Builders of labelling, dispensing and feeding machines need an integrated servo motor: motor, position feedback, amplifier and motion controller in one housing, so that they fit no drive cabinet and no motor cable. It bolts to a metal machine plate and runs for whole shifts indoors, in dry, lightly dusty air. Motors stand side by side in a row. Nothing needs holding when power is off; the machine's own fuse and contactor cut the supply.

The maker is a motion-control firm with machining, grinding, winding and electronics assembly. It has the usual suppliers of sheet metal, forgings, castings, extrusions, plastics, rubber and bought drive parts.

| Need | Target or limit |
|---|---|
| Volume | 10,000 a year |
| Works cost | at most €150 |
| Machine face | NEMA 23: 57.15 mm square, four 5.1 mm holes on a 47.14 mm square, pilot 38.10 +0/-0.05, 1.6 mm high |
| Shaft end | 6.35 mm, 20.6 mm long; 2.8 mm cross hole for the coupling's pin, 11.3 mm from the face |
| Room behind the face | 65 mm long; 95 mm high from the frame's underside, cable plugs apart; shafts 65 mm apart |
| Mass | at most 0.6 kg |
| Supply | 24 to 48 V DC, at most 180 W continuous |
| Torque | 0.19 N m continuous, 0.30 N m peak |
| Top speed | 9,000 rpm at 48 V |
| Shaft power | 130 W continuous at 48 V, on a plate at 40 °C |
| Shaft loads | 31 N sideways at the cross hole; 13 N along the shaft, either way |
| Position steps | 0.2° or finer |
| Existing cables | power and serial: 7W2 D-sub socket; I/O: 15-way D-sub plug; both shell size A with 4-40 screws |
| Substances | RoHS |

---

**What the ratings ask for**

1. **Working point.** 0.19 N m × 6,500 rpm × 2π/60 = 129 W, so continuous power is reached at 6,500 rpm. The range up to 9,000 rpm is for fast moves. Speed and torque suit a direct drive, so there is no gearing.

2. **Shaft loads.** The bearing centres lie 3.5 and 39 mm behind the face. The 31 N acts 14.8 mm ahead of the front one, which carries 31 × 50.3/35.5 = 44 N; the rear one carries 13 N.

**Where the controller goes**

3. **On top of the motor.** Motor and encoder reach 58.4 mm behind the face. The electronics need a box 83 − 57.15 = 25.9 mm high. Behind the motor it would make 84 mm, against 65 allowed. At the side it would make 83 mm, and the shafts are 65 mm apart. On top, the height is 83.25 mm over the label.

4. **Two boards, one above the other.** The power board is 50.6 mm long and the logic board 37.6 mm. End to end they would need 88 mm. Of their components only connectors and LEDs are in the model yet; the rest has still to be laid out.

**Torque in a short length**

5. **Six slots, four poles, one coil a tooth.** The stack is 13 mm long, and each coil head adds 5.4 mm. In a distributed winding the heads cross. One more coil build of 4.4 mm at each end, with the same clearances, would bring the motor from 58.4 to 67.2 mm, over the limit.

6. **Size of the gap.** On a 26 mm magnet, 0.19 N m over 2π × 13² × 13 mm³ is 14 kPa of shear, and the peak is 22 kPa. A neodymium ring can give that. Magnet to iron is 0.5 mm; a 0.15 mm glass band holds any chips and leaves 0.35 mm clear.

7. **Winding.** Two coils of 50 turns in series a phase give an estimated 0.040 N m per ampere of amplitude. The rated torque takes 0.19/0.040 = 4.8 A and the peak, in proportion, 7.6 A, below the bridge's 10 A trip.

8. **Cogging.** Six slots and four poles cog 12 times a turn, every 30°. The magnet's poles are therefore skewed by 30° over the stack. Skewing the laminations would do the same, but would tilt the slots, which needle winding and straight paper liners don't want.

**A rotor without end play**

9. **Bearings.** A 698 in front and a 688 behind, both pressed on the shaft. The front outer ring is bonded in the flange against a shoulder. The rear one slides, and a wave spring pushes it forward with 30 N. That exceeds the 13 N that may push the shaft back, so the rotor stays seated. C3 clearance allows for the tight seats and the warm shaft.

10. **Shaft.** Stainless 303, so the bare end needs no plating over ground sizes. At the step by the face, 31 N × 11.3 mm on a 6.35 mm section gives 14 MPa, or 42 if the sharp corner trebles it; 303 stands about 240 in fatigue.

11. **Hub.** A steel hub, 0.03 mm tight on the shaft, is the magnet's back iron. The ring is centred on two lands and held by elastic adhesive between them, because steel grows more with heat than the brittle ring.

**Knowing the angle**

12. **Optical disk plus Hall switches.** Three Hall switches alone tell 12 positions a turn, or 30°. A 500-line disk read in quadrature gives 2,000 counts, or 0.18°. The Halls stay for starting. They read the magnet where it stands 3.5 mm out of the stack, and are turned by 15°, half the skew. The read head is bought.

**Getting the heat to the machine plate**

13. **Three-part motor housing.** An extruded 6063 body lies between a cast flange and a cast bearing carrier, drawn together by four M3 × 40 screws. A one-piece cast housing would need 2° of draft: over 30 mm that is 1 mm a side to bore away, into the porous part of the casting. The extrusion has parallel walls, and its open channels take the screws without deep drilling. The stack is glued in with a film of 0.025 mm.

14. **A tray as heat sink.** The power transistors sit over a thermal pad squeezed from 1 to 0.85 mm. The tray's milled underside lies on the body alone: under it the flange's draft leaves 0.1 mm or more, and carrier and cap stay at least 0.9 mm lower. A plastic box would save a casting but block this path.

15. **Castings in A380.** The cost aim rules out milling flange, carrier, tray and cover from solid at 10,000 a year. Zinc would cast well but is 2.4 times as dense, which the mass limit speaks against.

16. **Cover.** A low deck carries the D-subs. The front is 6.5 mm higher, for the bus capacitors and the arch of the motor leads.

**Leads that cannot be swapped**

17. Three motor leads rise through a notch in the flange and a window in the tray. Hall and encoder leads rise at the rear through a second window with a foam gasket. The plugs have three, six and five ways, and no two can change places: of any two, the larger doesn't enter the smaller one's socket. Only the rotor turns, so no lead flexes.

**Making**

- Flange, carrier: die-cast; spigot, joint face and bearing seat turned in one chucking, so that they run true to each other.
- Body: extruded, sawn, both registers bored in one chucking, top milled, anodised.
- Tray: die-cast, underside milled. Cover: die-cast, nothing machined.
- Laminations: stamped, 260,000 a year. Insulators, rear cap: moulded.
- Shaft, rotor hub, encoder hub: turned; the shaft's seats ground.
- Pads, gasket, labels: die-cut. Boards: lead-free SAC305 solder.
- Bought: magnet, bearings, spring, disk, read head, connectors, pins and screws.

**Assembly and service**

1. Bond the stack, fit insulators and liners, wind, varnish. Press the tray's pins into the body and glue the stator in at 80 °C.
2. Press the hub on the shaft; add magnet, band and bearings. Bond this rotor into the warm flange.
3. Fit spring, Hall board and sensor pad to the carrier, and stand the body on it. Lower flange and rotor in, guided by a mandrel in the shaft's centre hole. Tighten the tie screws on a flat plate.
4. Fit disk, read head and rear cap.
5. Pass the plugs through the tray and screw it down. Add pad and power board, and plug the leads in.
6. Mate the logic board in view, then fit cover, screws, jack posts and labels.

Logic and power boards come out after the cover, the Hall board only with the carrier. Stator and front bearing are bonded, and are replaced with body and flange.

**Check against the brief**

- Volume: the processes suit 10,000 a year; winding and assembly times are still to be worked out.
- Cost: not costed; quotes and labour must be added up against €150 before release. Castings, extrusion, the bought read head and an unmachined cover serve it.
- Machine face: met in nominal size; the pilot, 38.08 mm, still needs a tolerance of +0.02/−0.03. Shaft end: met, 6.35 × 20.6 mm, with a 2.8 mm hole at 11.3.
- Room: met, at 58.6 mm long of 65 and 83.25 high of 95; 57.15 wide leaves 7.85 mm between motors.
- Mass: not shown yet. The budget is 0.45 kg, but the pieces add up to nearer 0.51, which leaves 0.09 for the boards' undrawn components. To be added up and weighed.
- Supply: the rails are specified for 24 to 48 V. 130 W plus an estimated 26 W of losses is 156 W, under 180; to be tested. Short peaks may draw 6 A, or 288 W at 48 V.
- Torque: to be tested. The winding is estimated at 120 °C on a 40 °C plate; its class allows 155 and the insulators 130.
- Speed: 9,000 rpm is within the estimated 9,600 unloaded, but the rated torque holds only to about 8,900. To be tested; if it falls short, the coils need fewer turns.
- Shaft power: to be tested on a plate, in a row; how warm boards and read head get has yet to be worked out. In free air such a run would get too hot; the winding's thermistor lets the controller end it.
- Shaft loads: met for the shaft, at 42 MPa against 240, and for the spring, 30 N against 13. Bearing life is to be calculated, with 30 + 13 N along the front one, and tested; the buyer has to name the hours.
- Position steps: met, 0.18°.
- Cables: met, by a 7W2 plug and a 15-way socket, shell size A, 4-40 jack posts.
- RoHS: can be met only under exemption 6(a), for the rotor hub's leaded steel, and perhaps 6(c), for bought brass pieces, and 7(a) and 7(c)-I, for board components. Expiry dates and suppliers' declarations are to be checked. If 6(a) lapses, the steel must change.

Weak spots still open:

- There is no shaft seal, and the D-subs are open, so dust is only kept down; whether that is enough is to be tested. If not, seals must be added.
- Hard braking needs a shunt on the machine's supply, which the buyer must be asked for; without it the bridge shuts at 56.5 V and the shaft coasts.
- The motor leads pass the tray's window without a grommet, about 1.5 mm clear of a broken edge, and the flange's notch about 1 mm clear. They need a sleeve, which isn't in the model yet.
- Of the signal lines, only the RS-485 pair has a surge array.

design.py (build123d, millimetres) builds the pieces and their assembly, and ends with product, the parts list, where each made piece names the folder of its shop programs. Its other words: bodies: what moves as one, the first standing still; joins: how the copies of a body hold; joints: a tree, each at 0 in the pose drawn; cables: drawn only; order: each copy with the way it comes from, and how far; show: about six seconds of the product at work; in_place: wound, tied or threaded where it sits; yearly: how many are made in a year; spec: the ratings, loads, sizes and flows of such a product; drives: what moves each axis; tools: tool points with their payload; tolerances: datums, sizes and fits that matter, by piece. Part 1 of 2:

FILE: design.py
"""Integrated brushless servo motor, NEMA 23: motor, encoder, amplifier and motion controller in one housing.

The shaft points along +x, x = 0 is the mounting face, and the unit lies on its underside with the cover up.
Pieces of the motor are built along their own z; pieces of the controller box share x and y with the product.
"""
import functools
import math

from build123d import *


# ---------------------------------------------------------------- frame, NEMA 23
FRAME = 57.15
AXIS_Z = FRAME / 2
FRAME_CORNER = 4
MOUNT_PITCH, MOUNT_D = 47.14, 5.1  # NEMA 23 bolt square
PILOT_D, PILOT_H = 38.08, 1.6  # NEMA 23 pilot, 38.10 +0/-0.05
RELIEF_R, RELIEF_EDGE = 6, 1.5  # corner reliefs for the mounting screws and their key
LENGTH = 58.4  # from the mounting face to the rear
DRAFT_OUT, DRAFT_IN, DRAFT_PLASTIC = 1.5, 2, 1
STOCK = 0.5  # on cast faces that are machined
LEAD_IN = 0.4  # on spigots, bores and seats
SPIGOT_H, SPIGOT_PLAY = 2, 0.03
TIE_R, TIE_ANGLE = 27.2, 28  # tie screws
KEY_R, KEY_ANGLE = 27.3, -60  # channel that clocks flange, stator and carrier
DOWEL_D, DOWEL_L, DOWEL_DEEP = 3, 8, 5
DOWEL_TIGHT = 0.015  # their seats are reamed so much under size, and grip in warm aluminium too

# ---------------------------------------------------------------- flange
FLANGE_T = 4.8
FLANGE_L = 10  # with its skirt
FLANGE_WALL = 2.2
FLANGE_ROOM_D, FLANGE_BAY = 47, (52.2, 17)  # room for the coil heads
FLANGE_BOSS_D, FLANGE_BOSS_L = 23.5, 7
SHAFT_HOLE_D = 10
SHOULDER_D = 15  # the shoulder touches the outer ring only
PHASE_NOTCH_W = 9
TIE_THREAD_L = 6.8

# ---------------------------------------------------------------- bearings: bore, outside, width, inner ring
FRONT_BEARING = (8, 19, 6, 11.5)  # 698-ZZ C3
REAR_BEARING = (8, 16, 5, 10.6)  # 688-ZZ C3
BALL = 0.14  # a ball's radius, as a share of outside less bore
FRONT_BEARING_X, REAR_BEARING_X = -0.5, -36.5  # their front faces
FRONT_SEAT_D = FRONT_BEARING[1] + 0.02  # the outer ring is bonded in, against the shoulder
COLLAR_X = FRONT_BEARING_X - FRONT_BEARING[2]
WAVE_OD, WAVE_ID, WAVE_T, WAVE_H = 16, 12, 0.2, 0.9  # 1.8 high when free, pushes with 30 N
WAVE_GAP = 10  # degrees; the split ring springs open and clings in its bore
SPRING_SEAT_X = REAR_BEARING_X - REAR_BEARING[2] - WAVE_H

# ---------------------------------------------------------------- body
BODY_L = 30
BODY_RAW_BORE, BODY_BORE, BODY_REAR_BORE = 48, 50, 49
TIE_CHANNEL, KEY_CHANNEL = 3.7, 3.3  # as extruded
BODY_REAR_X = -FLANGE_L - BODY_L
BODY_THREAD_L = 5.2

# ---------------------------------------------------------------- stator: 6 slots, star, two coils of 50 turns in series a phase
SLOTS, FIRST_TOOTH = 6, 30
SHEETS, SHEET_T = 26, 0.5
STACK_L = SHEETS * SHEET_T
STACK_X = -13.5  # its front face
STATOR_D, STATOR_BORE = 49.95, 27
YOKE_R, SHOE_R, TOOTH_W, SLOT_MOUTH, SLOT_CORNER = 21.5, 14.9, 7, 2.6, 0.75
KEY_W, KEY_H = 3, 1.2
LINER_T = 0.25
END_PLATE_T, END_PLATE_R, END_PLATE_PLAY = 1, 23.5, 0.1
STUD_R, STUD_D, STUD_L, STUD_HOLE = 21.8, 1.5, 2, 1.6  # they locate the end plates on the stack
GUARD_H, GUARD_T, INNER_GUARD_W, OUTER_GUARD_W = 5.5, 1.1, 11.5, 16  # they keep the turns on the tooth
COIL_BUILD, COIL_PLAY, NEEDLE_GAP = 4.4, 0.1, 2
COIL_INSIDE = (TOOTH_W + 2 * LINER_T, STACK_L + 2 * END_PLATE_T)

# ---------------------------------------------------------------- rotor: 4 poles, 0.5 from magnet to iron
SHAFT_D, SHAFT_OUT, SHAFT_CHAMFER = 6.35, 20.6, 0.4
CROSS_HOLE_D, CROSS_HOLE_MOUTH, CROSS_HOLE_X = 2.8, 3.6, 11.3
JOURNAL_D, JOURNAL_BAND = 8.005, [-0.004, 0.002]  # 8 k5
COLLAR_D, HUB_X = 10.5, -12
HUB_BORE, HUB_SEAT_D, HUB_LEAD_D = 9.5, 9.53, 9.3  # pressed on, 0.03 tight
JOURNAL_END_X, JOURNAL_LEAD_D = -42, 7.8
STUB_D, STUB_X, SHAFT_END_X = 5.98, -46.5, -55
CENTRE_HOLE_D = 2.4
MAGNET_D, MAGNET_BORE, MAGNET_L, MAGNET_EDGE = 26, 21, 17, 0.3
SKEW = 30  # of the poles over the length of the stack: one period of the cogging, which it cancels
BAND_T = 0.15
HUB_D, HUB_RIM_D, HUB_RIM_T = 20.9, 23, 1
HUB_RECESS_D, HUB_RECESS_L = 16, 6
HUB_LAND, HUB_RAMP, HUB_GLUE_D = 1.5, 1, 20.5  # two dry lands centre the magnet; the glue lies between them
HUB_L = HUB_RIM_T + MAGNET_L

# ---------------------------------------------------------------- bearing carrier and rear cap
CARRIER_T, CARRIER_WEB = 4, 2
CARRIER_X = BODY_REAR_X - CARRIER_T  # its rear face
CARRIER_ROOM_D, CARRIER_BOSS_D, CARRIER_BOSS_H, CARRIER_HOLE_D = 45.5, 20.5, 8.5, 12
CARRIER_SEAT_D = REAR_BEARING[1] + 0.01  # H7, the outer ring slides
POSTS = [(-17.5, 0), (19, 0)]  # for the Hall board in front and the cap behind; unequal, so that each fits one way only
POST_D, POST_H = 5.6, 9.4
HEAD_BOSS_D, HEAD_BOSS_H = 5.6, 4.5
HALL_NOTCH_W, HALL_LEAD_V = 6, 21
CAP_L = LENGTH + CARRIER_X
CAP_WALL = 1.5
REAR_INSET, REAR_DROP = 0.1, 0.8  # carrier and cap stay well under the body's top, so that the tray lies on the body alone
CAP_WELL_D, CAP_TUBE_D, CAP_SEAT_T = 5.6, 7.6, 1.5
CAP_PILOT_D, CAP_PILOT_H, CAP_PILOT_BORE, CAP_PILOT_DEEP = 4.8, 0.6, 5, 0.7  # round each of the cap's screws
CAP_NOTCH, SHUT_OFF = (12, 9.5), 3  # its sides lean as the mould's steel does where it shuts

# ---------------------------------------------------------------- feedback
HALL_T, HALL_IN_R, HALL_OUT_R, HALL_BELOW = 1, 8.6, 23.5, 4
HALL_R = 11.8
SENSOR_PAD_W, SENSOR_PAD_T = 4, 2  # between the winding's thermistor and a coil head, squeezed by 15%
HALL_X = CARRIER_X + POST_H
HALL_WIRE_PITCH, HALL_WIRE_HOLE = 1.5, 0.6
DISK_D, DISK_BORE, DISK_T = 25.4, 9, 0.2  # 500 lines and an index
DISK_HUB_D, DISK_HUB_L, DISK_PILOT_D, DISK_PILOT_L, DISK_HUB_BORE = 12, 8, 8.96, 1.8, 6
SET_SCREW_AT = 5  # from the hub's front face
HEAD_W, HEAD_V, HEAD_T = 26.7, (7.5, 19.5), 10  # read head
HEAD_SLOT, HEAD_EAR_T = (3.3, 5.1), 8
HEAD_HOLES = [(side * 10.4, 14.5) for side in (-1, 1)]

# ---------------------------------------------------------------- controller box
BOX_FRONT, BOX_REAR, BOX_W = -2.9, -58.6, 56.8
BOX_CORNER, FRONT_CORNER = 3.4, 2.1
BOX_X, BOX_L = (BOX_FRONT + BOX_REAR) / 2, BOX_FRONT - BOX_REAR
WALL, FLOOR_T = 1.5, 2
SEAM_Z, DECK_Z, TOP_Z = 69, 76.5, 83
DECK_EDGE, TOP_EDGE, STEP_EDGE = 2.8, 1.6, 0.8
INNER_EDGE, COVER_ROOT = 0.8, 0.6  # roots of cast walls and bosses
STEP_X, EAR_X, EAR_R, EAR_BLEND = -19.8, -16.6, 5.7, 5
COVER_SCREW_X, COVER_SCREW_Y = (-17.4, -43.4), 23.2
RECESS_D, RECESS_FLOOR = 5.2, 1.8  # at the floor; the draft widens each to its mouth
CORED_HOLE = 3.1  # for an M2.5 screw, cast and coated
COVER_BOSS_D, TRAY_BOSS_D = 7.1, 5
PEG_D, PEG_L, PEG_FOOT_D, PEG_TAPER = 3.5, 4, 4.4, 2.5  # corner pegs locate the cover in the tray
TRAY_THREAD_L = 5
PAD_T, PAD_GAP, PAD_SIZE, PAD_X = 1, 0.85, (22, 20), -33.5  # squeezed by 15%
TRAY_SCREW_X, BOX_DOWEL_X, TRAY_SCREW_Y = (-13.5, -36.5), -32, 14  # they hold the tray on the body, metal on metal
BOX_DOWEL_D, BOX_DOWEL_L, TRAY_DOWEL_HOLE, BOARD_DOWEL_HOLE = 2, 10, 2.05, 2.1  # they locate tray and power board
BOX_DOWEL_RIDGE_D = 2.1  # ISO 8741: over the ridges of the grooved half, which stands in the body
BOX_DOWEL_ZONE = 0.05  # position tolerance of their holes in body and tray
BOARD_SCREWS = [(x, side * 15) for x in (-20.5, -42.5) for side in (-1, 1)]
BOARD_BOSS_D, BOARD_BOSS_H = 5, 1.3
PAD_PLAY, WINDOW_R, WINDOW_BREAK = 0.5, 1.5, 0.4
PHASE_WINDOW_X, PHASE_WINDOW = -8.7, (6, 12)  # the motor plug and its leads come up here
FEEDBACK_X, FEEDBACK_Y, FEEDBACK_WINDOW = -50.5, 2.5, (7, 12)  # where the Hall and encoder leads come up
GASKET_X, GASKET_SIZE, GASKET_T = -48.6, (17, 20), 1.5  # round that window, squeezed by a third
STRIP_X, STRIP_SIZE = -40.3, (7.2, 38.5)
LABEL_X, LABEL_SIZE, FILM_T = -11.4, (12.8, 22.6), 0.25
LED_X, LED_Y, LED_D, LED_HOLE, LED_PROUD, LED_PITCH = -40.3, 6.55, 3, 3.2, 0.4, 2.54
LED_BORE = 3.8  # in the cover, under the legend strip

# ---------------------------------------------------------------- D-subs, shell size A (IEC 60807)
SOCKET_X, PLUG_X = -29.8, -49.8
POST_PITCH, POST_AF, POST_HEX_H, POST_WASHER, POST_STUD_L = 33.32, 4.76, 5, (5.6, 0.5), 5
UNC4_D, UNC4_PITCH, POST_THREAD_L = 2.85, 0.635, 4.2  # 4-40 UNC
SPOT_D, SPOT_DEEP, POST_SLOT = 6.4, 0.5, 3.6
CUTOUT = (28.8, 11.4, 3.4)  # standard rear-mount cut-out: length, width, corner
DSUB_FLANGE, DSUB_FLANGE_T, DSUB_SHEET, DSUB_SLANT = (12.5, 39.1, 2), 0.8, 0.4, 10
SOCKET_SHELL, PLUG_SHELL, DSUB_BACK = (24.7, 7.9, 2.6), (26.05, 9.15, 3), (27.4, 10.6, 3)
DSUB_H, DSUB_STAND, DSUB_STAND_D, DSUB_LOCK_D, DSUB_TAIL = 6, 6, 5, 3, 3
PIN_PITCH, ROW_PITCH, PIN_D, PIN_H, TAIL_D = 2.77, 2.84, 1, 5.2, 0.6
POWER_PITCH, POWER_D, POWER_TAIL_D = 13.72, 3.6, 2
DIMPLES, DIMPLE_PITCH = 5, 3.7
DSUB_PLAY, DSUB_SEAT_CORNER = 0.3, 2.6  # round each flange in the cover

# ---------------------------------------------------------------- boards
LOGIC_T, POWER_T = 1.6, 1.2
POWER_Z = FRAME + FLOOR_T + BOARD_BOSS_H
LOGIC_Z = DECK_Z - WALL - DSUB_STAND - LOGIC_T
POWER_SIZE, LOGIC_FRONT = (50.6, 51.8), -18.5
POWER_BOSS_GAP, LOGIC_BOSS_GAP, PEG_GAP = 6.4, 8, 6
PHASE_BAY, FEEDBACK_BAY = (6, 11), (9.5, 14)  # notches in the power board for the leads
STACK_PLUG_X, STACK_PLUG_Y, STACK_PINS, STACK_PITCH = -30.4, 22, 7, 2  # two 2 x 7 headers join the boards
STACK_BAR_H, STACK_SOCKET_H, STACK_PIN, STACK_PIN_H, STACK_FOOT = 1.5, 3.5, 0.5, 4.9, 3.1  # mated 2.65 deep, 0.75 short of home
LOCK_HOLE, POWER_HOLE, SIGNAL_HOLE, LED_LEG_HOLE, STACK_HOLE = 3.2, 2.3, 1, 0.9, 0.8
BOARD_HOLE, POWER_BOARD_HOLE = 2.7, 2.2  # for M2.5 and M2
# wire connectors: ways, pitch, body (width, depth, height), plug nose (width, depth, height), plug's grip behind it
PHASE_CONNECTOR = (3, 2.5, (9.6, 8, 5), (8, 6.5, 3.4), 5)  # 2.5 mm locking type, plugged from above, 8 A
SIGNAL_CONNECTOR = (5, 1, (7, 4.3, 2.9), (5.6, 3, 2), 2)  # the encoder's, 1 mm keyed type
HALL_CONNECTOR = (6, 1, (8, 4.3, 2.9), (6.6, 3, 2), 2)  # one way more, so that the two can't be swapped
PHASE_PLUG_X, SIGNAL_MOUTH_Y = -15, 10.2
PHASE_WAYS = [k * PHASE_CONNECTOR[1] for k in (1, 0, -1)]  # y of U, V and W in the motor plug

# ---------------------------------------------------------------- screws: pitch, clearance hole, cap head (d, h), key
METRIC = {2: (0.4, 2.4, 3.8, 2, 1.5), 2.5: (0.45, 2.9, 4.5, 2.5, 2), 3: (0.5, 3.4, 5.5, 3, 2.5)}
TINY, SMALL, TIE = 2, 2.5, 3
PAN_HEAD = {TINY: (4, 1.6), SMALL: (5, 2.1)}
SUNK_HEAD_D, SUNK_KEY, SUNK_UNDER = 5.6, 1.5, 0.1  # ISO 10642 M2.5, and how far it lies under the tray's floor
DRILL_POINT = 140

BASE = (Align.CENTER, Align.CENTER, Align.MIN)
HANG = (Align.CENTER, Align.CENTER, Align.MAX)


def polar(r, degrees):
    return r * math.cos(math.radians(degrees)), r * math.sin(math.radians(degrees))


def slope(height, degrees):
    return height * math.tan(math.radians(degrees))


TIE_ANGLES = (TIE_ANGLE, 180 - TIE_ANGLE, 180 + TIE_ANGLE, -TIE_ANGLE)
TIE_HOLES = [polar(TIE_R, a) for a in TIE_ANGLES]
TEETH = [FIRST_TOOTH + k * 360 // SLOTS for k in range(SLOTS)]
DOWEL_AT = polar(KEY_R, KEY_ANGLE)
MOUNT_HOLES = [(i * MOUNT_PITCH / 2, j * MOUNT_PITCH / 2) for i, j in ((1, 1), (-1, 1), (-1, -1), (1, -1))]
STUDS = [polar(STUD_R, a) for a in TEETH]
COIL_R = (SHOE_R + YOKE_R) / 2
HALL_ANGLES = [a - SKEW / 2 for a in TEETH[:3]]  # 120 electrical degrees apart, turned with the magnet's rear end
THERMISTOR_AT = polar(COIL_R, TEETH[2])
HALL_WIRES = [(FEEDBACK_Y + (k - (HALL_CONNECTOR[0] - 1) / 2) * HALL_WIRE_PITCH, HALL_LEAD_V) for k in range(HALL_CONNECTOR[0])]
TRAY_SCREWS = [(x, side * TRAY_SCREW_Y) for x in TRAY_SCREW_X for side in (-1, 1)]
BOX_DOWELS = [(BOX_DOWEL_X, side * TRAY_SCREW_Y) for side in (-1, 1)]
COVER_SCREWS = [(x, side * COVER_SCREW_Y) for x in COVER_SCREW_X for side in (-1, 1)]
PEGS = [(BOX_X + i * (BOX_L / 2 - BOX_CORNER), j * (BOX_W / 2 - BOX_CORNER)) for i in (-1, 1) for j in (-1, 1)]
JACK_POSTS = [(x, side * POST_PITCH / 2) for x in (SOCKET_X, PLUG_X) for side in (-1, 1)]
WINDOWS = [(PHASE_WINDOW_X, PHASE_WINDOW), (FEEDBACK_X, FEEDBACK_WINDOW)]
LEDS = [(LED_X, side * LED_Y) for side in (1, -1)]
# contacts in the order of their numbers, about the connector's centre, its wide side toward +x
SOCKET_PINS = [(ROW_PITCH / 2, (k - 3.5) * PIN_PITCH) for k in range(8)] + [(-ROW_PITCH / 2, (k - 3) * PIN_PITCH) for k in range(7)]
PLUG_PINS = [(ROW_PITCH / 2, (0.5 - k) * PIN_PITCH) for k in range(2)] + [(-ROW_PITCH / 2, (1 - k) * PIN_PITCH) for k in range(3)]
POWER_PINS = [(0, POWER_PITCH / 2), (0, -POWER_PITCH / 2)]
STACK_GRID = [((k - (STACK_PINS - 1) / 2) * STACK_PITCH, row * STACK_PITCH / 2) for k in range(STACK_PINS) for row in (-1, 1)]


# ================================================================ shared sketches and cutters
def half_section(points):
    """A closed (radius, z) outline, to be revolved about z."""
    with BuildSketch(Plane.XZ) as section:
        with BuildLine():
            Polyline(*points, close=True)
        make_face()
    return section.sketch


def tap_drill_depth(d, thread_l):
    return thread_l + 1.6 * METRIC[d][0]


def blind_thread(d, thread_l):
    """What drill and tap take out of a blind hole, from z = 0 down."""
    core, deep = (d - METRIC[d][0]) / 2, tap_drill_depth(d, thread_l)
    with BuildPart() as hole:
        revolve(half_section([(0, 0), (d / 2 + 0.2, 0), (d / 2, -0.2), (d / 2, -thread_l), (core, -thread_l), (core, -deep),
                              (0, -deep - slope(core, 90 - DRILL_POINT / 2))]), Axis.Z)
    return hole.part


def level_faces(builder, z):
    return builder.faces().filter_by(Plane.XY).filter_by_position(Axis.Z, z - 0.01, z + 0.01)


def sharp_corners(sketch):
    """The vertices at which an outline has a kink."""
    edges = sketch.faces()[0].outer_wire().order_edges()
    kinks = [a @ 1 for a, b in zip(edges, edges[1:] + edges[:1]) if (a % 1).get_angle(b % 0) > 5]
    return [v for v in sketch.vertices() if any((kink - Vector(v)).length < 0.01 for kink in kinks)]


def frame_outline(inset=0.0, edge=RELIEF_EDGE, drop=0.0):
    """The square of the frame with its four corner reliefs; drop: how much lower its top lies."""
    side = FRAME - 2 * inset
    with BuildSketch() as outline:
        with Locations((0, -drop / 2)):
            Rectangle(side, side - drop)
        with GridLocations(MOUNT_PITCH + 2 * RELIEF_R, MOUNT_PITCH + 2 * RELIEF_R, 2, 2):
            RectangleRounded(4 * RELIEF_R + 2 * inset, 4 * RELIEF_R + 2 * inset, RELIEF_R + inset, mode=Mode.SUBTRACT)
        fillet([v for v in outline.vertices() if max(abs(v.X), -v.Y, v.Y + drop) > side / 2 - 0.01], edge)
    return outline.sketch


def box_outline():
    """The controller box at its seam."""
    with BuildSketch() as outline:
        with Locations((BOX_X, 0)):
            Rectangle(BOX_L, BOX_W)
        fillet(outline.vertices().group_by(Axis.X)[0], BOX_CORNER)
        fillet(outline.vertices().group_by(Axis.X)[-1], FRONT_CORNER)
    return outline.sketch


def box_inside(wall=WALL):
    with BuildSketch() as outline:
        with Locations((BOX_X, 0)):
            RectangleRounded(BOX_L - 2 * wall, BOX_W - 2 * wall, BOX_CORNER - wall)
    return outline.sketch


def side_bosses(d):
    """At each cover screw, a round-ended boss that runs out through the side wall."""
    reach = BOX_W / 2 - COVER_SCREW_Y + d
    with BuildSketch() as bosses:
        with Locations(*[(x, y + math.copysign(reach / 2, y)) for x, y in COVER_SCREWS]):
            SlotCenterToCenter(reach, d, rotation=90)
    return bosses.sketch


def d_shape(length, width, corner, inset=0.0):
    """The D of a D-sub, long along y, its wide side toward +x."""
    r, half_w = corner - inset, width / 2 - inset
    wide = length / 2 - inset - r + r / math.tan(math.radians(45 - DSUB_SLANT / 2))
    narrow = wide - slope(2 * half_w, DSUB_SLANT)
    with BuildSketch() as shape:
        Polygon((half_w, -wide), (half_w, wide), (-half_w, narrow), (-half_w, -narrow), align=None)
        fillet(shape.vertices(), r)
    return shape.sketch


def slots(lining=0.0):
    """The six winding slots of the stator, less a lining, without their mouths."""
    with BuildSketch() as room:
        Circle(YOKE_R - lining)
        Circle(SHOE_R + lining, mode=Mode.SUBTRACT)
        with PolarLocations(YOKE_R / 2 + 1, SLOTS, FIRST_TOOTH):
            Rectangle(YOKE_R, TOOTH_W + 2 * lining, mode=Mode.SUBTRACT)
        fillet(room.vertices(), SLOT_CORNER - lining)
    return room.sketch


def slot_mouths(width=SLOT_MOUTH):
    with BuildSketch() as mouths:
        with PolarLocations(SHOE_R, SLOTS, FIRST_TOOTH + 180 / SLOTS):
            Rectangle(2 * (SHOE_R - STATOR_BORE / 2) + 2, width)
    return mouths.sketch


# ================================================================ motor housing
@functools.cache
def flange_casting():
    """The flange as it leaves the die, with stock on the face, pilot, spigot and bearing seat."""
    back = FLANGE_L + SPIGOT_H + STOCK
    with BuildPart() as casting:
        with BuildSketch(Plane.XY.offset(STOCK)):
            RectangleRounded(FRAME, FRAME, FRAME_CORNER)
        extrude(amount=-FLANGE_T - STOCK, taper=DRAFT_OUT)
        extrude(Pos(0, 0, STOCK) * frame_outline(), amount=-FLANGE_L - 2 * STOCK, taper=DRAFT_OUT)
        with BuildSketch(Plane.XY.offset(STOCK)):
            Circle(PILOT_D / 2 + STOCK)
        extrude(amount=PILOT_H, taper=DRAFT_IN)
        with BuildSketch(Plane.XY.offset(-FLANGE_L - STOCK)):
            Circle(BODY_BORE / 2 + STOCK)
        extrude(amount=-SPIGOT_H, taper=DRAFT_IN)
        with BuildSketch(Plane.XY.offset(-back)) as room:  # round the coil heads, with four bays that even out the wall
            Circle(FLANGE_ROOM_D / 2)
            RectangleRounded(*FLANGE_BAY, 1.5)
            RectangleRounded(*FLANGE_BAY, 1.5, rotation=90)
            fillet([v for v in room.vertices() if abs(math.hypot(v.X, v.Y) - FLANGE_ROOM_D / 2) < 0.01 and min(abs(v.X), abs(v.Y)) > 1], 1.5)
        extrude(amount=back - FLANGE_WALL, taper=DRAFT_IN, mode=Mode.SUBTRACT)
        with BuildSketch(Plane.XY.offset(-FLANGE_WALL)):
            Circle(FLANGE_BOSS_D / 2 + slope(FLANGE_BOSS_L, DRAFT_IN))
        extrude(amount=FLANGE_WALL - FLANGE_BOSS_L - STOCK, taper=DRAFT_IN)
        fillet(level_faces(casting, -FLANGE_WALL).edges(), 1)
        with BuildSketch(Plane.XY.offset(-FLANGE_BOSS_L - STOCK)):  # cored for the bearing
            Circle(FRONT_BEARING[1] / 2 - STOCK)
        extrude(amount=FLANGE_BOSS_L + FRONT_BEARING_X, taper=DRAFT_IN, mode=Mode.SUBTRACT)
        fillet(level_faces(casting, FRONT_BEARING_X - STOCK).edges(), INNER_EDGE)
        with BuildSketch(Plane.XY.offset(-back)):  # the motor leads leave upward
            with Locations((0, FRAME / 2)):
                Rectangle(PHASE_NOTCH_W, FRAME - FLANGE_ROOM_D)
        extrude(amount=back - FLANGE_T - 1, taper=DRAFT_IN, mode=Mode.SUBTRACT)
    return casting.part


def make_flange():
    pilot, spigot, seat = PILOT_D / 2, (BODY_BORE - SPIGOT_PLAY) / 2, FRONT_SEAT_D / 2
    end = -FLANGE_L - SPIGOT_H
    with BuildPart() as flange:
        add(flange_casting())
        revolve(half_section([(SHAFT_HOLE_D / 2, PILOT_H), (pilot - 0.2, PILOT_H), (pilot, PILOT_H - 0.2), (pilot, 0), (FRAME, 0),
                              (FRAME, -FLANGE_L), (spigot, -FLANGE_L), (spigot, end + LEAD_IN), (spigot - LEAD_IN, end),
                              (FLANGE_BOSS_D / 2 + 3, end), (FLANGE_BOSS_D / 2 + 3, -FLANGE_BOSS_L),
                              (seat + LEAD_IN, -FLANGE_BOSS_L), (seat, -FLANGE_BOSS_L + LEAD_IN),
                              (seat, FRONT_BEARING_X), (SHOULDER_D / 2, FRONT_BEARING_X), (SHOULDER_D / 2, 0), (SHAFT_HOLE_D / 2, 0)]),
                Axis.Z, mode=Mode.INTERSECT)
        with Locations(*MOUNT_HOLES):
            CounterSinkHole(MOUNT_D / 2, MOUNT_D / 2 + 0.2, FLANGE_T + 1, 90)
        with Locations(*[Location((u, v, -FLANGE_L), (180, 0, 0)) for u, v in TIE_HOLES]):
            add(blind_thread(TIE, TIE_THREAD_L), mode=Mode.SUBTRACT)
        with Locations((*DOWEL_AT, -FLANGE_L)):
            Cylinder((DOWEL_D - DOWEL_TIGHT) / 2, DOWEL_DEEP + 0.5, align=BASE, mode=Mode.SUBTRACT)
    return flange.part


def body_profile():
    """The extruded section: open channels take the tie screws, and the dowels and stator key."""
    with BuildSketch() as profile:
        add(frame_outline())
        Circle(BODY_RAW_BORE / 2, mode=Mode.SUBTRACT)
        for reach, width, angles in ((TIE_R, TIE_CHANNEL, TIE_ANGLES), (KEY_R, KEY_CHANNEL, (KEY_ANGLE, 180 - KEY_ANGLE))):
            with Locations(*[Location(polar(reach - 3, a), a) for a in angles]):
                SlotCenterToCenter(6, width, mode=Mode.SUBTRACT)
        fillet([v for v in profile.vertices() if abs(math.hypot(v.X, v.Y) - BODY_RAW_BORE / 2) < 0.01 and abs(v.Y) > 1], 0.4)
    return profile.sketch


def make_body():
    front, rear, shoulder = BODY_BORE / 2, BODY_REAR_BORE / 2, STACK_X - STACK_L + FLANGE_L
    with BuildPart() as body:
        extrude(body_profile(), amount=-BODY_L)
        revolve(half_section([(0, 0), (front + LEAD_IN, 0), (front, -LEAD_IN), (front, shoulder), (rear, shoulder),
                              (rear, LEAD_IN - BODY_L), (rear + LEAD_IN, -BODY_L), (0, -BODY_L)]), Axis.Z, mode=Mode.SUBTRACT)
        with Locations(*[Location((y, FRAME / 2, x + FLANGE_L), (-90, 0, 0)) for x, y in TRAY_SCREWS]):
            add(blind_thread(SMALL, BODY_THREAD_L), mode=Mode.SUBTRACT)
        with Locations(*[Location((y, FRAME / 2, x + FLANGE_L), (-90, 0, 0)) for x, y in BOX_DOWELS]):
            Cylinder(BOX_DOWEL_D / 2, DOWEL_DEEP + 0.5, align=HANG, mode=Mode.SUBTRACT)
    return body.part


@functools.cache
def carrier_casting():
    """The rear bearing carrier as it leaves the die; z = 0 is its rear face."""
    top = CARRIER_T + SPIGOT_H + STOCK
    with BuildPart() as casting:
        plate = CARRIER_T + 2 * STOCK
        extrude(Pos(0, 0, plate - STOCK) * frame_outline(REAR_INSET + slope(plate, DRAFT_OUT), 1.8, REAR_DROP), amount=-plate,
                taper=-DRAFT_OUT)
        with BuildSketch(Plane.XY.offset(CARRIER_T + STOCK)):
            Circle(BODY_REAR_BORE / 2 + STOCK)
        extrude(amount=SPIGOT_H, taper=DRAFT_IN)
        fillet(level_faces(casting, CARRIER_T + STOCK)[0].inner_wires()[0].edges(), INNER_EDGE)
        with BuildSketch(Plane.XY.offset(top)) as room:  # the posts' feet are tied to the rim
            Circle(CARRIER_ROOM_D / 2)
            with Locations(*[(u + math.copysign(POST_D / 2, u), v) for u, v in POSTS]):
                SlotCenterToCenter(POST_D, POST_D, mode=Mode.SUBTRACT)
            fillet([v for v in room.vertices() if math.hypot(v.X, v.Y) > CARRIER_ROOM_D / 2 - 0.01], 1.2)
        extrude(amount=CARRIER_WEB - top, taper=DRAFT_IN, mode=Mode.SUBTRACT)
        with BuildSketch(Plane.XY.offset(CARRIER_WEB)):
            Circle(CARRIER_BOSS_D / 2)
        extrude(amount=CARRIER_BOSS_H + STOCK - CARRIER_WEB, taper=DRAFT_IN)
        with BuildSketch(Plane.XY.offset(CARRIER_WEB)):  # under the read head's screws
            with Locations(*HEAD_HOLES):
                Circle(HEAD_BOSS_D / 2)
        extrude(amount=HEAD_BOSS_H - CARRIER_WEB, taper=DRAFT_IN)
        fillet(level_faces(casting, CARRIER_WEB).edges(), INNER_EDGE)
        with BuildSketch(Plane.XY.offset(top)):
            with Locations(*POSTS):
                Circle(POST_D / 2 - 0.1)
        extrude(amount=POST_H + STOCK - top, taper=DRAFT_IN)
        with BuildSketch(Plane.XY.offset(CARRIER_BOSS_H + STOCK)):  # cored for the bearing
            Circle(CARRIER_SEAT_D / 2 - STOCK)
        extrude(amount=SPRING_SEAT_X - CARRIER_X - CARRIER_BOSS_H, taper=DRAFT_IN, mode=Mode.SUBTRACT)
        fillet(level_faces(casting, SPRING_SEAT_X - CARRIER_X + STOCK).edges(), INNER_EDGE)
        with BuildSketch(Plane.XY.offset(top)):  # the Hall lead lies in this notch
            with Locations((FEEDBACK_Y, HALL_LEAD_V + 6)):
                SlotCenterToCenter(10, HALL_NOTCH_W, rotation=90)
        extrude(amount=-top - STOCK, taper=DRAFT_IN, mode=Mode.SUBTRACT)
    return casting.part


def make_carrier():
    spigot, seat, floor, end = (BODY_REAR_BORE - SPIGOT_PLAY) / 2, CARRIER_SEAT_D / 2, SPRING_SEAT_X - CARRIER_X, CARRIER_T + SPIGOT_H
    rim, clear = CARRIER_ROOM_D / 2 - 0.5, CARRIER_BOSS_D / 2 + 2
    with BuildPart() as carrier:
        add(carrier_casting())
        revolve(half_section([(CARRIER_HOLE_D / 2, 0), (FRAME, 0), (FRAME, CARRIER_T), (spigot, CARRIER_T), (spigot, end - LEAD_IN),
                              (spigot - LEAD_IN, end), (rim, end), (rim, POST_H), (clear, POST_H), (clear, CARRIER_BOSS_H),
                              (seat + LEAD_IN, CARRIER_BOSS_H), (seat, CARRIER_BOSS_H - LEAD_IN), (seat, floor), (CARRIER_HOLE_D / 2, floor)]),
                Axis.Z, mode=Mode.INTERSECT)
        with Locations(*TIE_HOLES):
            Hole(METRIC[TIE][1] / 2)
        with Locations(*POSTS, *HEAD_HOLES):
            Hole(SMALL / 2)
        with Locations(*POSTS):
            Cylinder(CAP_PILOT_BORE / 2, CAP_PILOT_DEEP, align=BASE, mode=Mode.SUBTRACT)
        with Locations(DOWEL_AT):
            Hole((DOWEL_D - DOWEL_TIGHT) / 2)
    return carrier.part


def make_rear_cap():
    """A dust cap over the encoder; z = 0 is its rim."""
    with BuildPart() as cap:
        extrude(frame_outline(REAR_INSET, 2, REAR_DROP), amount=-CAP_L, taper=DRAFT_PLASTIC)
        fillet(cap.faces().sort_by(Axis.Z)[0].edges(), 1.5)
        extrude(frame_outline(REAR_INSET + CAP_WALL, 1, REAR_DROP), amount=CAP_WALL - CAP_L, taper=DRAFT_PLASTIC, mode=Mode.SUBTRACT)
        with BuildSketch():
            with Locations(*POSTS):
                Circle(CAP_TUBE_D / 2)
        extrude(amount=CAP_WALL / 2 - CAP_L, taper=-DRAFT_PLASTIC)
        fillet(level_faces(cap, CAP_WALL - CAP_L).edges(), 0.6)
        with BuildSketch():  # pilots that enter the carrier
            with Locations(*POSTS):
                Circle(CAP_PILOT_D / 2)
        extrude(amount=CAP_PILOT_H, taper=5)
        with BuildSketch(Plane.XY.offset(-CAP_L)):  # wells for its two screws
            with Locations(*POSTS):
                Circle(CAP_WELL_D / 2)
        extrude(amount=CAP_L - CAP_SEAT_T, taper=DRAFT_PLASTIC, mode=Mode.SUBTRACT)
        with Locations(*POSTS):
            Hole(METRIC[SMALL][1] / 2)
        with BuildSketch():  # both feedback leads leave upward
            with Locations((0, FRAME / 2 - REAR_DROP)):
                Rectangle(CAP_NOTCH[0], 4 * CAP_WALL)
        extrude(amount=-CAP_NOTCH[1], taper=SHUT_OFF, mode=Mode.SUBTRACT)
    return cap.part


# ================================================================ stator
def lamination_outline():
    with BuildSketch() as sheet:
        Circle(STATOR_D / 2)
        with Locations(Location(polar(STATOR_D / 2, KEY_ANGLE), KEY_ANGLE)):
            RectangleRounded(2 * KEY_H, KEY_W, 0.4)
        Circle(STATOR_BORE / 2, mode=Mode.SUBTRACT)
        add(slots(), mode=Mode.SUBTRACT)
        add(slot_mouths(), mode=Mode.SUBTRACT)
        with Locations(*STUDS):
            Circle(STUD_HOLE / 2, mode=Mode.SUBTRACT)
    return sheet.sketch


def make_lamination():
    with BuildPart() as lamination:
        extrude(lamination_outline(), amount=SHEET_T)
    return lamination.part


def make_insulator():
    """One of two alike: a plate on the stack's end, with studs that locate it and guards for the coil heads."""
    with BuildPart() as insulator:
        with BuildSketch():
            Circle(END_PLATE_R)
            Circle(STATOR_BORE / 2 + END_PLATE_PLAY, mode=Mode.SUBTRACT)
            add(slots(), mode=Mode.SUBTRACT)
            add(slot_mouths(), mode=Mode.SUBTRACT)
        extrude(amount=END_PLATE_T)
        for radius, width in ((SHOE_R - END_PLATE_PLAY - GUARD_T, INNER_GUARD_W), (YOKE_R + END_PLATE_PLAY, OUTER_GUARD_W)):
            with BuildSketch(Plane.XY.offset(END_PLATE_T), mode=Mode.PRIVATE) as teeth:
                with PolarLocations(radius, SLOTS, FIRST_TOOTH):
                    Rectangle(6, width)
            with BuildSketch(Plane.XY.offset(END_PLATE_T)):
                Circle(radius + GUARD_T)
                Circle(radius, mode=Mode.SUBTRACT)
                add(teeth.sketch_local, mode=Mode.INTERSECT)
            extrude(amount=GUARD_H - END_PLATE_T, taper=DRAFT_PLASTIC)
        with BuildSketch():
            with Locations(*STUDS):
                Circle(STUD_D / 2)
        extrude(amount=-STUD_L, taper=DRAFT_IN)
    return insulator.part


def make_slot_liner():
    """Insulating paper, folded to the slot that lies along x; it runs through both end plates."""
    with BuildPart() as liner:
        with BuildSketch():
            add(slots().faces().sort_by(Axis.X)[-1])
            add(slots(LINER_T), mode=Mode.SUBTRACT)
            add(slot_mouths(), mode=Mode.SUBTRACT)
        extrude(amount=COIL_INSIDE[1] / 2, both=True)
    return liner.part


def make_coil():
    """50 turns of 22 AWG enamelled wire round a tooth that points along y, drawn as one body"""
    wide, long = COIL_INSIDE
    apex = NEEDLE_GAP / 2 / math.sin(math.pi / SLOTS)
    spread = slope(YOKE_R - apex, 180 / SLOTS)
    with BuildPart() as coil:
        with BuildSketch(Plane.XZ):
            RectangleRounded(wide + 2 * COIL_BUILD, long + 2 * COIL_BUILD, COIL_BUILD + 0.6)
            Rectangle(wide, long, mode=Mode.SUBTRACT)
        extrude(amount=-YOKE_R)
        with BuildSketch():  # the winding needle passes between two coils
            Polygon((0, apex), (spread, YOKE_R), (-spread, YOKE_R), align=None)
        extrude(amount=long, both=True, mode=Mode.INTERSECT)
        Cylinder(YOKE_R - LINER_T - COIL_PLAY, 2 * long, mode=Mode.INTERSECT)
        Cylinder(SHOE_R + LINER_T + COIL_PLAY, 2 * long, mode=Mode.SUBTRACT)
        flanks = [e for e in coil.edges().filter_by(Axis.Z) if abs(abs(e.center().X) - wide / 2) < 0.01]
        chamfer(flanks, 0.5)  # the liners' corners
    return coil.part


# ================================================================ rotor
# (diameter, from x, to x) of the faces that are ground
SHAFT_SEATS = [(SHAFT_D, 0, SHAFT_OUT), (JOURNAL_D, COLLAR_X, 0), (HUB_SEAT_D, HUB_X - HUB_L + HUB_RECESS_L, HUB_X),
               (JOURNAL_D, JOURNAL_END_X, REAR_BEARING_X), (STUB_D, SHAFT_END_X, STUB_X)]
# (radius, z) on the hub, from its front land to its rear one
GLUE_RELIEF = [(HUB_D / 2, -HUB_RIM_T - HUB_LAND), (HUB_GLUE_D / 2, -HUB_RIM_T - HUB_LAND - HUB_RAMP),
               (HUB_GLUE_D / 2, HUB_LAND + HUB_RAMP - HUB_L), (HUB_D / 2, HUB_LAND - HUB_L)]


def shaft_outline(more=0.0):
    """(radius, z) from the tip to the rear end; more: grinding stock on the seats."""
    out, journal, seat, stub = SHAFT_D / 2 + more, JOURNAL_D / 2 + more, HUB_SEAT_D / 2 + more, STUB_D / 2 + more
    seat_end, c = HUB_X - HUB_L + HUB_RECESS_L, SHAFT_CHAMFER
    return [(SHAFT_D / 2 - c, SHAFT_OUT), (out, SHAFT_OUT - c - more), (out, 0), (JOURNAL_D / 2 - 0.3, 0), (journal, -0.3 - more),
            (journal, COLLAR_X), (COLLAR_D / 2, COLLAR_X), (COLLAR_D / 2, HUB_X), (seat, HUB_X), (seat, seat_end), (HUB_LEAD_D / 2, seat_end - 0.5),
            (HUB_LEAD_D / 2, REAR_BEARING_X), (journal, REAR_BEARING_X), (journal, JOURNAL_END_X), (JOURNAL_LEAD_D / 2, JOURNAL_END_X - 0.5),
            (JOURNAL_LEAD_D / 2, STUB_X), (stub, STUB_X), (stub, SHAFT_END_X + c + more), (STUB_D / 2 - c, SHAFT_END_X)]


def make_shaft():
    centre = [(CENTRE_HOLE_D / 2, SHAFT_END_X), (0, SHAFT_END_X + slope(CENTRE_HOLE_D / 2, 60))]
    with BuildPart() as shaft:
        revolve(half_section([(0, SHAFT_OUT), *shaft_outline(), *centre]), Axis.Z)
        with Locations(*[Location((0, side * SHAFT_D / 2, CROSS_HOLE_X), (-90 * side, 0, 0)) for side in (-1, 1)]):
            CounterSinkHole(CROSS_HOLE_D / 2, CROSS_HOLE_MOUTH / 2, SHAFT_D, 90)
    return shaft.part


def make_rotor_hub():
    """The magnet's back iron; z = 0 lies on the shaft's collar."""
    bore, step, c = HUB_BORE / 2, HUB_RECESS_L - HUB_L, LEAD_IN
    with BuildPart() as hub:
        revolve(half_section([(bore + c, 0), (HUB_RIM_D / 2, 0), (HUB_RIM_D / 2, -HUB_RIM_T), (HUB_D / 2, -HUB_RIM_T), *GLUE_RELIEF,
                              (HUB_D / 2, c - HUB_L), (HUB_D / 2 - c, -HUB_L), (HUB_RECESS_D / 2, -HUB_L), (HUB_RECESS_D / 2, step),
                              (bore, step), (bore, -c)]), Axis.Z)
    return hub.part


def make_magnet():
    """Its four poles wind by SKEW along the stack, as a right-hand helix, and run straight where the ring stands out of it."""
    with BuildPart() as magnet:
        Cylinder(MAGNET_D / 2, MAGNET_L, align=HANG)
        Hole(MAGNET_BORE / 2)
        chamfer(magnet.edges().filter_by(GeomType.CIRCLE), MAGNET_EDGE)
    return magnet.part


def make_rotor_band():
    """Glass tape, wound on under tension: it keeps a chipped or cracked magnet out of the air gap."""
    with BuildPart() as band:
        Cylinder(MAGNET_D / 2 + BAND_T, MAGNET_L - 2 * MAGNET_EDGE, align=HANG)
        Hole(MAGNET_D / 2)
    return band.part


def make_inner_ring(bore, outside, width, ring):
    with BuildPart() as inner:
        Cylinder(ring / 2, width, align=BASE)
        Hole(bore / 2)
        chamfer(inner.edges().filter_by(GeomType.CIRCLE).group_by(SortBy.RADIUS)[0], 0.2)
        with Locations((0, 0, width / 2)):
            Torus((bore + outside) / 4, BALL * (outside - bore) + 0.01, mode=Mode.SUBTRACT)  # raceway
    return inner.part


def make_outer_ring(bore, outside, width, ring):
    """With balls, cage and both shields."""
    with BuildPart() as outer:
        Cylinder(outside / 2, width, align=BASE)
        chamfer(outer.edges().filter_by(GeomType.CIRCLE), 0.2)
        Hole(ring / 2 + 0.05)
        with Locations((0, 0, 0), (0, 0, width)):
            Cylinder(outside / 2 - 1.4, 0.6, mode=Mode.SUBTRACT)
        with Locations((0, 0, width / 2)):
            Torus((bore + outside) / 4, BALL * (outside - bore))  # the path of the balls
    return outer.part


def make_wave_spring():
    wave = (WAVE_H - WAVE_T) / 2
    angles = range(WAVE_GAP // 2, 360, WAVE_GAP)
    edges = [Edge.make_spline([(*polar(d / 2, a), wave + wave * math.sin(math.radians(3 * a))) for a in angles]) for d in (WAVE_ID, WAVE_OD)]
    with BuildPart() as spring:
        extrude(Face.make_surface_from_curves(*edges), amount=WAVE_T, dir=(0, 0, 1))
    return spring.part


def make_dowel(d, length):
    with BuildPart() as dowel:
        Cylinder(d / 2, length, align=BASE)
        chamfer(dowel.edges().filter_by(GeomType.CIRCLE), 0.1 * d)
    return dowel.part


def make_grooved_pin(d, length, ridge_d):
    """Its three pairs of ridges rise from the lower end to the middle; they are drawn as one cone"""
    r, c = d / 2, 0.1 * d
    with BuildPart() as pin:
        revolve(half_section([(0, 0), (r - c, 0), (r, c), (ridge_d / 2, length / 2 - c), (r, length / 2), (r, length - c), (r - c, length),
                              (0, length)]), Axis.Z)
    return pin.part


# ================================================================ feedback
def make_disk_hub():
    """z = 0 lies on the shaft's last shoulder."""
    bore, pilot, out, c = DISK_HUB_BORE / 2, DISK_PILOT_D / 2, DISK_HUB_D / 2, 0.3
    with BuildPart() as hub:
        revolve(half_section([(bore + c, 0), (pilot - c, 0), (pilot, -c), (pilot, -DISK_PILOT_L), (out, -DISK_PILOT_L),
                              (out, -DISK_HUB_L), (bore, -DISK_HUB_L), (bore, -c)]), Axis.Z)
        with Locations(Location((0, 0, -SET_SCREW_AT), (90, 0, 0))):
            Cylinder(SMALL / 2, DISK_HUB_D, align=BASE, mode=Mode.SUBTRACT)
    return hub.part


def make_code_disk():
    """Etched stainless steel; of its 500 slits and index only the index is drawn"""
    with BuildPart() as disk:
        with BuildSketch():
            Circle(DISK_D / 2)
            Circle(DISK_BORE / 2, mode=Mode.SUBTRACT)
            with Locations((0, DISK_D / 2 - 3.2)):
                Rectangle(0.4, 1.2, mode=Mode.SUBTRACT)
        extrude(amount=DISK_T)
    return disk.part


def make_read_head():
    """Lamp and detector either side of a slot; z = 0 lies on the carrier."""
    low, high = HEAD_V
    with BuildPart() as head:
        with BuildSketch() as plan:
            with Locations((0, (low + high) / 2)):
                Rectangle(HEAD_W, high - low)
            chamfer(plan.vertices().group_by(Axis.Y)[0], 4)
        extrude(amount=-HEAD_T)
        with Locations((0, 0, -HEAD_SLOT[0])):
            Cylinder(DISK_D / 2 + 1, HEAD_SLOT[1] - HEAD_SLOT[0], align=HANG, mode=Mode.SUBTRACT)
        with Locations(*[Location((u, v, -HEAD_T), (180, 0, 0)) for u, v in HEAD_HOLES]):
            CounterBoreHole(BOARD_HOLE / 2, METRIC[SMALL][2] / 2 + 0.15, HEAD_T - HEAD_EAR_T)
    return head.part


def hall_outline():
    with BuildSketch() as outline:
        Circle(HALL_OUT_R)
        with Locations((0, -HALL_BELOW)):
            Rectangle(3 * HALL_OUT_R, HALL_OUT_R, align=(Align.CENTER, Align.MAX), mode=Mode.SUBTRACT)
        with Locations((0, -HALL_IN_R)):
            SlotCenterToCenter(2 * HALL_IN_R, 2 * HALL_IN_R, rotation=90, mode=Mode.SUBTRACT)
        fillet(outline.vertices().group_by(Axis.Y)[0], 1)
    return outline.sketch


def make_hall_board():
    with BuildPart() as board:
        extrude(hall_outline(), amount=HALL_T)
        with Locations(*POSTS):
            Hole(BOARD_HOLE / 2)
        with Locations(*HALL_WIRES):
            Hole(HALL_WIRE_HOLE / 2)
    return board.part


def make_sensor_pad():
    with BuildPart() as pad:
        with BuildSketch():
            RectangleRounded(SENSOR_PAD_W, SENSOR_PAD_W, 0.5)
        extrude(amount=SENSOR_PAD_T)
    return pad.part


# ================================================================ controller box
@functools.cache
def tray_casting():
    """The amplifier's heat sink and the lower half of the box; z = 0 is the seam."""
    deep = SEAM_Z - FRAME
    with BuildPart() as casting:
        extrude(box_outline(), amount=-deep - STOCK, taper=DRAFT_OUT)
        fillet(casting.faces().sort_by(Axis.Z)[0].edges(), 1)
        with BuildSketch() as room:
            add(box_inside())
            add(side_bosses(TRAY_BOSS_D), mode=Mode.SUBTRACT)
            fillet([v for v in room.vertices() if abs(v.Y) > BOX_W / 2 - WALL - 0.01 and abs(v.X - BOX_X) < BOX_L / 2 - 2 * BOX_CORNER], 1.4)
        extrude(amount=FLOOR_T - deep, taper=DRAFT_IN, mode=Mode.SUBTRACT)
        floor = Plane.XY.offset(FLOOR_T - deep)
        fillet(level_faces(casting, FLOOR_T - deep).edges(), INNER_EDGE)
        with BuildSketch(floor):  # the thermal pad lies on this pedestal
            with Locations((PAD_X, 0)):
                RectangleRounded(PAD_SIZE[0] + 2 * PAD_PLAY, PAD_SIZE[1] + 2 * PAD_PLAY, 2)
        extrude(amount=BOARD_BOSS_H - PAD_GAP, taper=10)
        with BuildSketch(floor):  # they set the squeeze of the pad
            with Locations(*BOARD_SCREWS):
                Circle(BOARD_BOSS_D / 2)
        extrude(amount=BOARD_BOSS_H, taper=10)
        with BuildSketch(floor):
            for x, size in WINDOWS:
                with Locations((x, 0)):
                    RectangleRounded(*size, WINDOW_R)
        extrude(amount=-FLOOR_T - STOCK, taper=DRAFT_IN, mode=Mode.SUBTRACT)
    return casting.part

def make_tray():
    floor = FRAME + FLOOR_T - SEAM_Z
    with BuildPart() as tray:
        add(tray_casting())
        split(bisect_by=Plane.XY.offset(FRAME - SEAM_Z))  # milled flat, to lie on the body
        windows = level_faces(tray, FRAME - SEAM_Z)[0].inner_wires().sort_by(SortBy.LENGTH)[-len(WINDOWS):]
        chamfer([edge for window in windows for edge in window.edges()], WINDOW_BREAK)  # no sharp edge beside the leads
        with Locations(*COVER_SCREWS):
            add(blind_thread(SMALL, TRAY_THREAD_L), mode=Mode.SUBTRACT)
        with Locations(*[(x, y, floor) for x, y in TRAY_SCREWS]):
            CounterSinkHole(METRIC[SMALL][1] / 2, SUNK_HEAD_D / 2 + SUNK_UNDER, FLOOR_T, 90)
        with Locations(*BOX_DOWELS):
            Hole(TRAY_DOWEL_HOLE / 2)
        with Locations(*BOARD_SCREWS):
            Hole(TINY / 2)
    return tray.part


def make_gasket():
    """Self-adhesive foam under the tray: it keeps dust from the encoder where the feedback leads come up."""
    with BuildPart() as gasket:
        with BuildSketch():
            RectangleRounded(*GASKET_SIZE, 1)
            with Locations((FEEDBACK_X - GASKET_X, 0)):
                RectangleRounded(*FEEDBACK_WINDOW, WINDOW_R, mode=Mode.SUBTRACT)
        extrude(amount=GASKET_T)
    return gasket.part


@functools.cache
def cover_room(height, front_only=False):
    """The hollow of the cover up to that height, round its bosses and corner pegs."""
    with BuildPart() as room:
        with BuildSketch() as plan:
            add(box_inside())
            add(side_bosses(COVER_BOSS_D), mode=Mode.SUBTRACT)
            with Locations(*PEGS):
                Circle(PEG_FOOT_D / 2, mode=Mode.SUBTRACT)
            if front_only:
                with Locations((STEP_X + WALL, 0)):
                    Rectangle(BOX_L, BOX_W, align=(Align.MAX, Align.CENTER), mode=Mode.SUBTRACT)
            fillet(sharp_corners(plan.sketch_local), 1.3)
        extrude(amount=height, taper=DRAFT_IN)
        fillet(level_faces(room, height).edges(), COVER_ROOT)
        if not front_only:  # flat seats for the D-subs' flanges
            with BuildSketch(Plane.XY.offset(height)):
                with Locations((SOCKET_X, 0), (PLUG_X, 0)):
                    RectangleRounded(DSUB_FLANGE[0] + 2 * DSUB_PLAY, DSUB_FLANGE[1] + 2 * DSUB_PLAY, DSUB_SEAT_CORNER)
            extrude(amount=-COVER_ROOT)
    return room.part


def cover_windows():
    """The cut-outs of both D-subs with the slots for their jack posts, and the holes of the LEDs."""
    with BuildSketch() as windows:
        with Locations((SOCKET_X, 0), (PLUG_X, 0)):
            add(d_shape(*CUTOUT))
            SlotCenterToCenter(POST_PITCH, POST_SLOT, rotation=90)
        with Locations(*LEDS):
            Circle(LED_BORE / 2)
    return windows.sketch


def make_cover():
    """A low deck for the connectors and a raised front over the bus capacitors; z = 0 is the seam."""
    deck, top = DECK_Z - SEAM_Z, TOP_Z - SEAM_Z
    with BuildPart() as step:
        with BuildSketch(Plane.XY.offset(1)) as plan:  # the step curls round the front recesses; its front half lies outside the cover
            Rectangle(-2 * STEP_X, 2 * COVER_SCREW_Y)
            with GridLocations(0, 2 * COVER_SCREW_Y, 1, 2):
                SlotCenterToCenter(-2 * EAR_X, 2 * EAR_R)
            fillet([v for v in plan.vertices() if abs(abs(v.X) + STEP_X) < 0.01], EAR_BLEND)
        extrude(amount=top - 1, taper=DRAFT_OUT)
        fillet(step.faces().sort_by(Axis.Z)[-1].edges(), STEP_EDGE)
    with BuildPart() as raised:
        extrude(box_outline(), amount=top, taper=DRAFT_OUT)
        fillet(raised.faces().sort_by(Axis.Z)[-1].edges(), TOP_EDGE)
        add(step.part, mode=Mode.INTERSECT)
    with BuildPart() as cover:
        extrude(box_outline(), amount=deck, taper=DRAFT_OUT)
        fillet(cover.faces().sort_by(Axis.Z)[-1].edges(), DECK_EDGE)
        with BuildPart() as root:  # blends the step into the flat of the deck
            Box(3 * BOX_L, 2 * BOX_W, deck, align=BASE)
            add(step.part)
            fillet(level_faces(root, deck)[0].inner_wires()[0].edges(), COVER_ROOT)
            extrude(level_faces(cover, deck)[0], amount=COVER_ROOT, mode=Mode.INTERSECT)
        add(raised.part)
        add(cover_room(deck - WALL), mode=Mode.SUBTRACT)
        add(cover_room(top - WALL, front_only=True), mode=Mode.SUBTRACT)
        with BuildSketch():
            with Locations(*PEGS):
                Circle(PEG_D / 2)
        extrude(amount=-PEG_L, taper=PEG_TAPER)
        chamfer(level_faces(cover, -PEG_L).edges(), LEAD_IN)
        for x, height in zip(COVER_SCREW_X, (top, deck)):
            with BuildSketch(Plane.XY.offset(RECESS_FLOOR)):
                with Locations((x, COVER_SCREW_Y), (x, -COVER_SCREW_Y)):
                    Circle(RECESS_D / 2)
            extrude(amount=height - RECESS_FLOOR, taper=-DRAFT_IN, mode=Mode.SUBTRACT)
        with BuildSketch():
            with Locations(*COVER_SCREWS):
                Circle(CORED_HOLE / 2)
        extrude(amount=RECESS_FLOOR, taper=-DRAFT_IN, mode=Mode.SUBTRACT)
        extrude(Pos(0, 0, deck - WALL) * cover_windows(), amount=WALL, taper=-DRAFT_IN, mode=Mode.SUBTRACT)
        with BuildSketch(Plane.XY.offset(deck)):
            with Locations(*JACK_POSTS):
                Circle(SPOT_D / 2)
        extrude(amount=-SPOT_DEEP, taper=10, mode=Mode.SUBTRACT)
    return cover.part


def make_thermal_pad():
    with BuildPart() as pad:
        with BuildSketch():
            RectangleRounded(*PAD_SIZE, 1.5)
        extrude(amount=PAD_T)
    return pad.part


def make_legend_strip():
    with BuildPart() as strip:
        with BuildSketch():
            RectangleRounded(*STRIP_SIZE, 0.5)
            with Locations(*[(x - STRIP_X, y) for x, y in LEDS]):
                Circle(LED_HOLE / 2, mode=Mode.SUBTRACT)
        extrude(amount=FILM_T)
    return strip.part


def make_name_label():
    with BuildPart() as label:
        with BuildSketch():
            RectangleRounded(*LABEL_SIZE, 0.5)
        extrude(amount=FILM_T)
    return label.part


# ================================================================ boards and what plugs into them
def power_outline():
    long, wide = POWER_SIZE
    with BuildSketch() as outline:
        with Locations((BOX_X, 0)):
            RectangleRounded(long, wide, 2)
        add(side_bosses(POWER_BOSS_GAP), mode=Mode.SUBTRACT)
        for end, (deep, across) in ((1, PHASE_BAY), (-1, FEEDBACK_BAY)):
            with Locations((BOX_X + end * long / 2, 0)):
                RectangleRounded(2 * deep, across, 1.5, mode=Mode.SUBTRACT)
        fillet(sharp_corners(outline.sketch_local), 1)
    return outline.sketch


def make_power_board():
    with BuildPart() as board:
        extrude(power_outline(), amount=POWER_T)
        with Locations(*BOARD_SCREWS):
            Hole(POWER_BOARD_HOLE / 2)
        with Locations(*BOX_DOWELS):
            Hole(BOARD_DOWEL_HOLE / 2)
    return board.part


def logic_outline():
    rear, wide = BOX_X - POWER_SIZE[0] / 2, POWER_SIZE[1]
    with BuildSketch() as outline:
        with Locations((rear, 0)):
            Rectangle(LOGIC_FRONT - rear, wide, align=(Align.MIN, Align.CENTER))
        add(side_bosses(LOGIC_BOSS_GAP), mode=Mode.SUBTRACT)
        with Locations(*PEGS):
            Circle(PEG_GAP / 2, mode=Mode.SUBTRACT)
        fillet(sharp_corners(outline.sketch_local), 1)
    return outline.sketch


# (diameter, places) of the logic board's plated holes
LOGIC_HOLES = [(LOCK_HOLE, JACK_POSTS),
               (SIGNAL_HOLE, [(SOCKET_X + x, y) for x, y in SOCKET_PINS] + [(PLUG_X + x, y) for x, y in PLUG_PINS]),
               (POWER_HOLE, [(PLUG_X + x, y) for x, y in POWER_PINS]),
               (LED_LEG_HOLE, [(x + side * LED_PITCH / 2, y) for x, y in LEDS for side in (-1, 1)]),
               (STACK_HOLE, [(STACK_PLUG_X + x, side * STACK_PLUG_Y + y) for side in (-1, 1) for x, y in STACK_GRID])]


def make_logic_board():
    with BuildPart() as board:
        extrude(logic_outline(), amount=LOGIC_T)
        for d, places in LOGIC_HOLES:
            with Locations(*places):
                Hole(d / 2)
    return board.part


def make_dsub_shell(shell, dimpled=False):
    """Plated steel: hood, flange, rear shell and two threaded board locks; z = 0 is the flange's face."""
    length, width, corner = shell
    with BuildPart() as metal:
        with BuildSketch():
            RectangleRounded(*DSUB_FLANGE)
        extrude(amount=-DSUB_FLANGE_T)
        extrude(d_shape(*shell), amount=DSUB_H)
        fillet(level_faces(metal, 0)[0].inner_wires()[0].edges(), 0.7)
        fillet(metal.faces().sort_by(Axis.Z)[-1].edges(), 0.3)
        extrude(d_shape(*DSUB_BACK), amount=-DSUB_STAND / 2)
        extrude(d_shape(*shell, DSUB_SHEET), amount=DSUB_H, both=True, mode=Mode.SUBTRACT)
        with Locations((0, POST_PITCH / 2), (0, -POST_PITCH / 2)):
            Cylinder(DSUB_STAND_D / 2, DSUB_STAND, align=HANG)
            Cylinder(DSUB_LOCK_D / 2, DSUB_STAND + DSUB_TAIL, align=HANG)
            Cylinder(UNC4_D / 2, POST_STUD_L, align=HANG, mode=Mode.SUBTRACT)
        if dimpled:  # they earth the mating shell
            with PolarLocations(width / 2 + 1, 2):
                with Locations(*[(0, (k - (DIMPLES - 1) / 2) * DIMPLE_PITCH, DSUB_H / 2) for k in range(DIMPLES)]):
                    Sphere(1.25, mode=Mode.SUBTRACT)
    return metal.part


def make_dsub_insert(shell, height, bores):
    """The insulator, from the board up to that height; bores: (diameter, places, mouth diameter or 0) for its contacts."""
    with BuildPart() as insert:
        extrude(Pos(0, 0, -DSUB_STAND) * d_shape(*shell, DSUB_SHEET), amount=DSUB_STAND + height)
        for d, places, mouth in bores:
            with Locations(*[(x, y, height) for x, y in places]):
                if mouth:
                    CounterSinkHole(d / 2, mouth / 2, DSUB_STAND + height, 90)
                else:
                    Hole(d / 2)
    return insert.part


def make_socket_contacts():
    with BuildPart() as contacts:
        with Locations(*[(x, y, -DSUB_STAND) for x, y in SOCKET_PINS]):
            Cylinder(PIN_D / 2 + 0.1, DSUB_STAND + DSUB_H / 2, align=BASE)
            Cylinder(TAIL_D / 2, DSUB_TAIL, align=HANG)
    return contacts.part


def make_plug_contacts():
    with BuildPart() as contacts:
        for d, tail, places in ((PIN_D, TAIL_D, PLUG_PINS), (POWER_D, POWER_TAIL_D, POWER_PINS)):
            with BuildPart(mode=Mode.PRIVATE) as pin:
                revolve(half_section([(0, PIN_H), (d / 6, PIN_H), (d / 2, PIN_H - d / 3), (d / 2, -DSUB_STAND), (tail / 2, -DSUB_STAND),
                                      (tail / 2, -DSUB_STAND - DSUB_TAIL), (0, -DSUB_STAND - DSUB_TAIL)]), Axis.Z)
            with Locations(*places):
                add(pin.part)
    return contacts.part
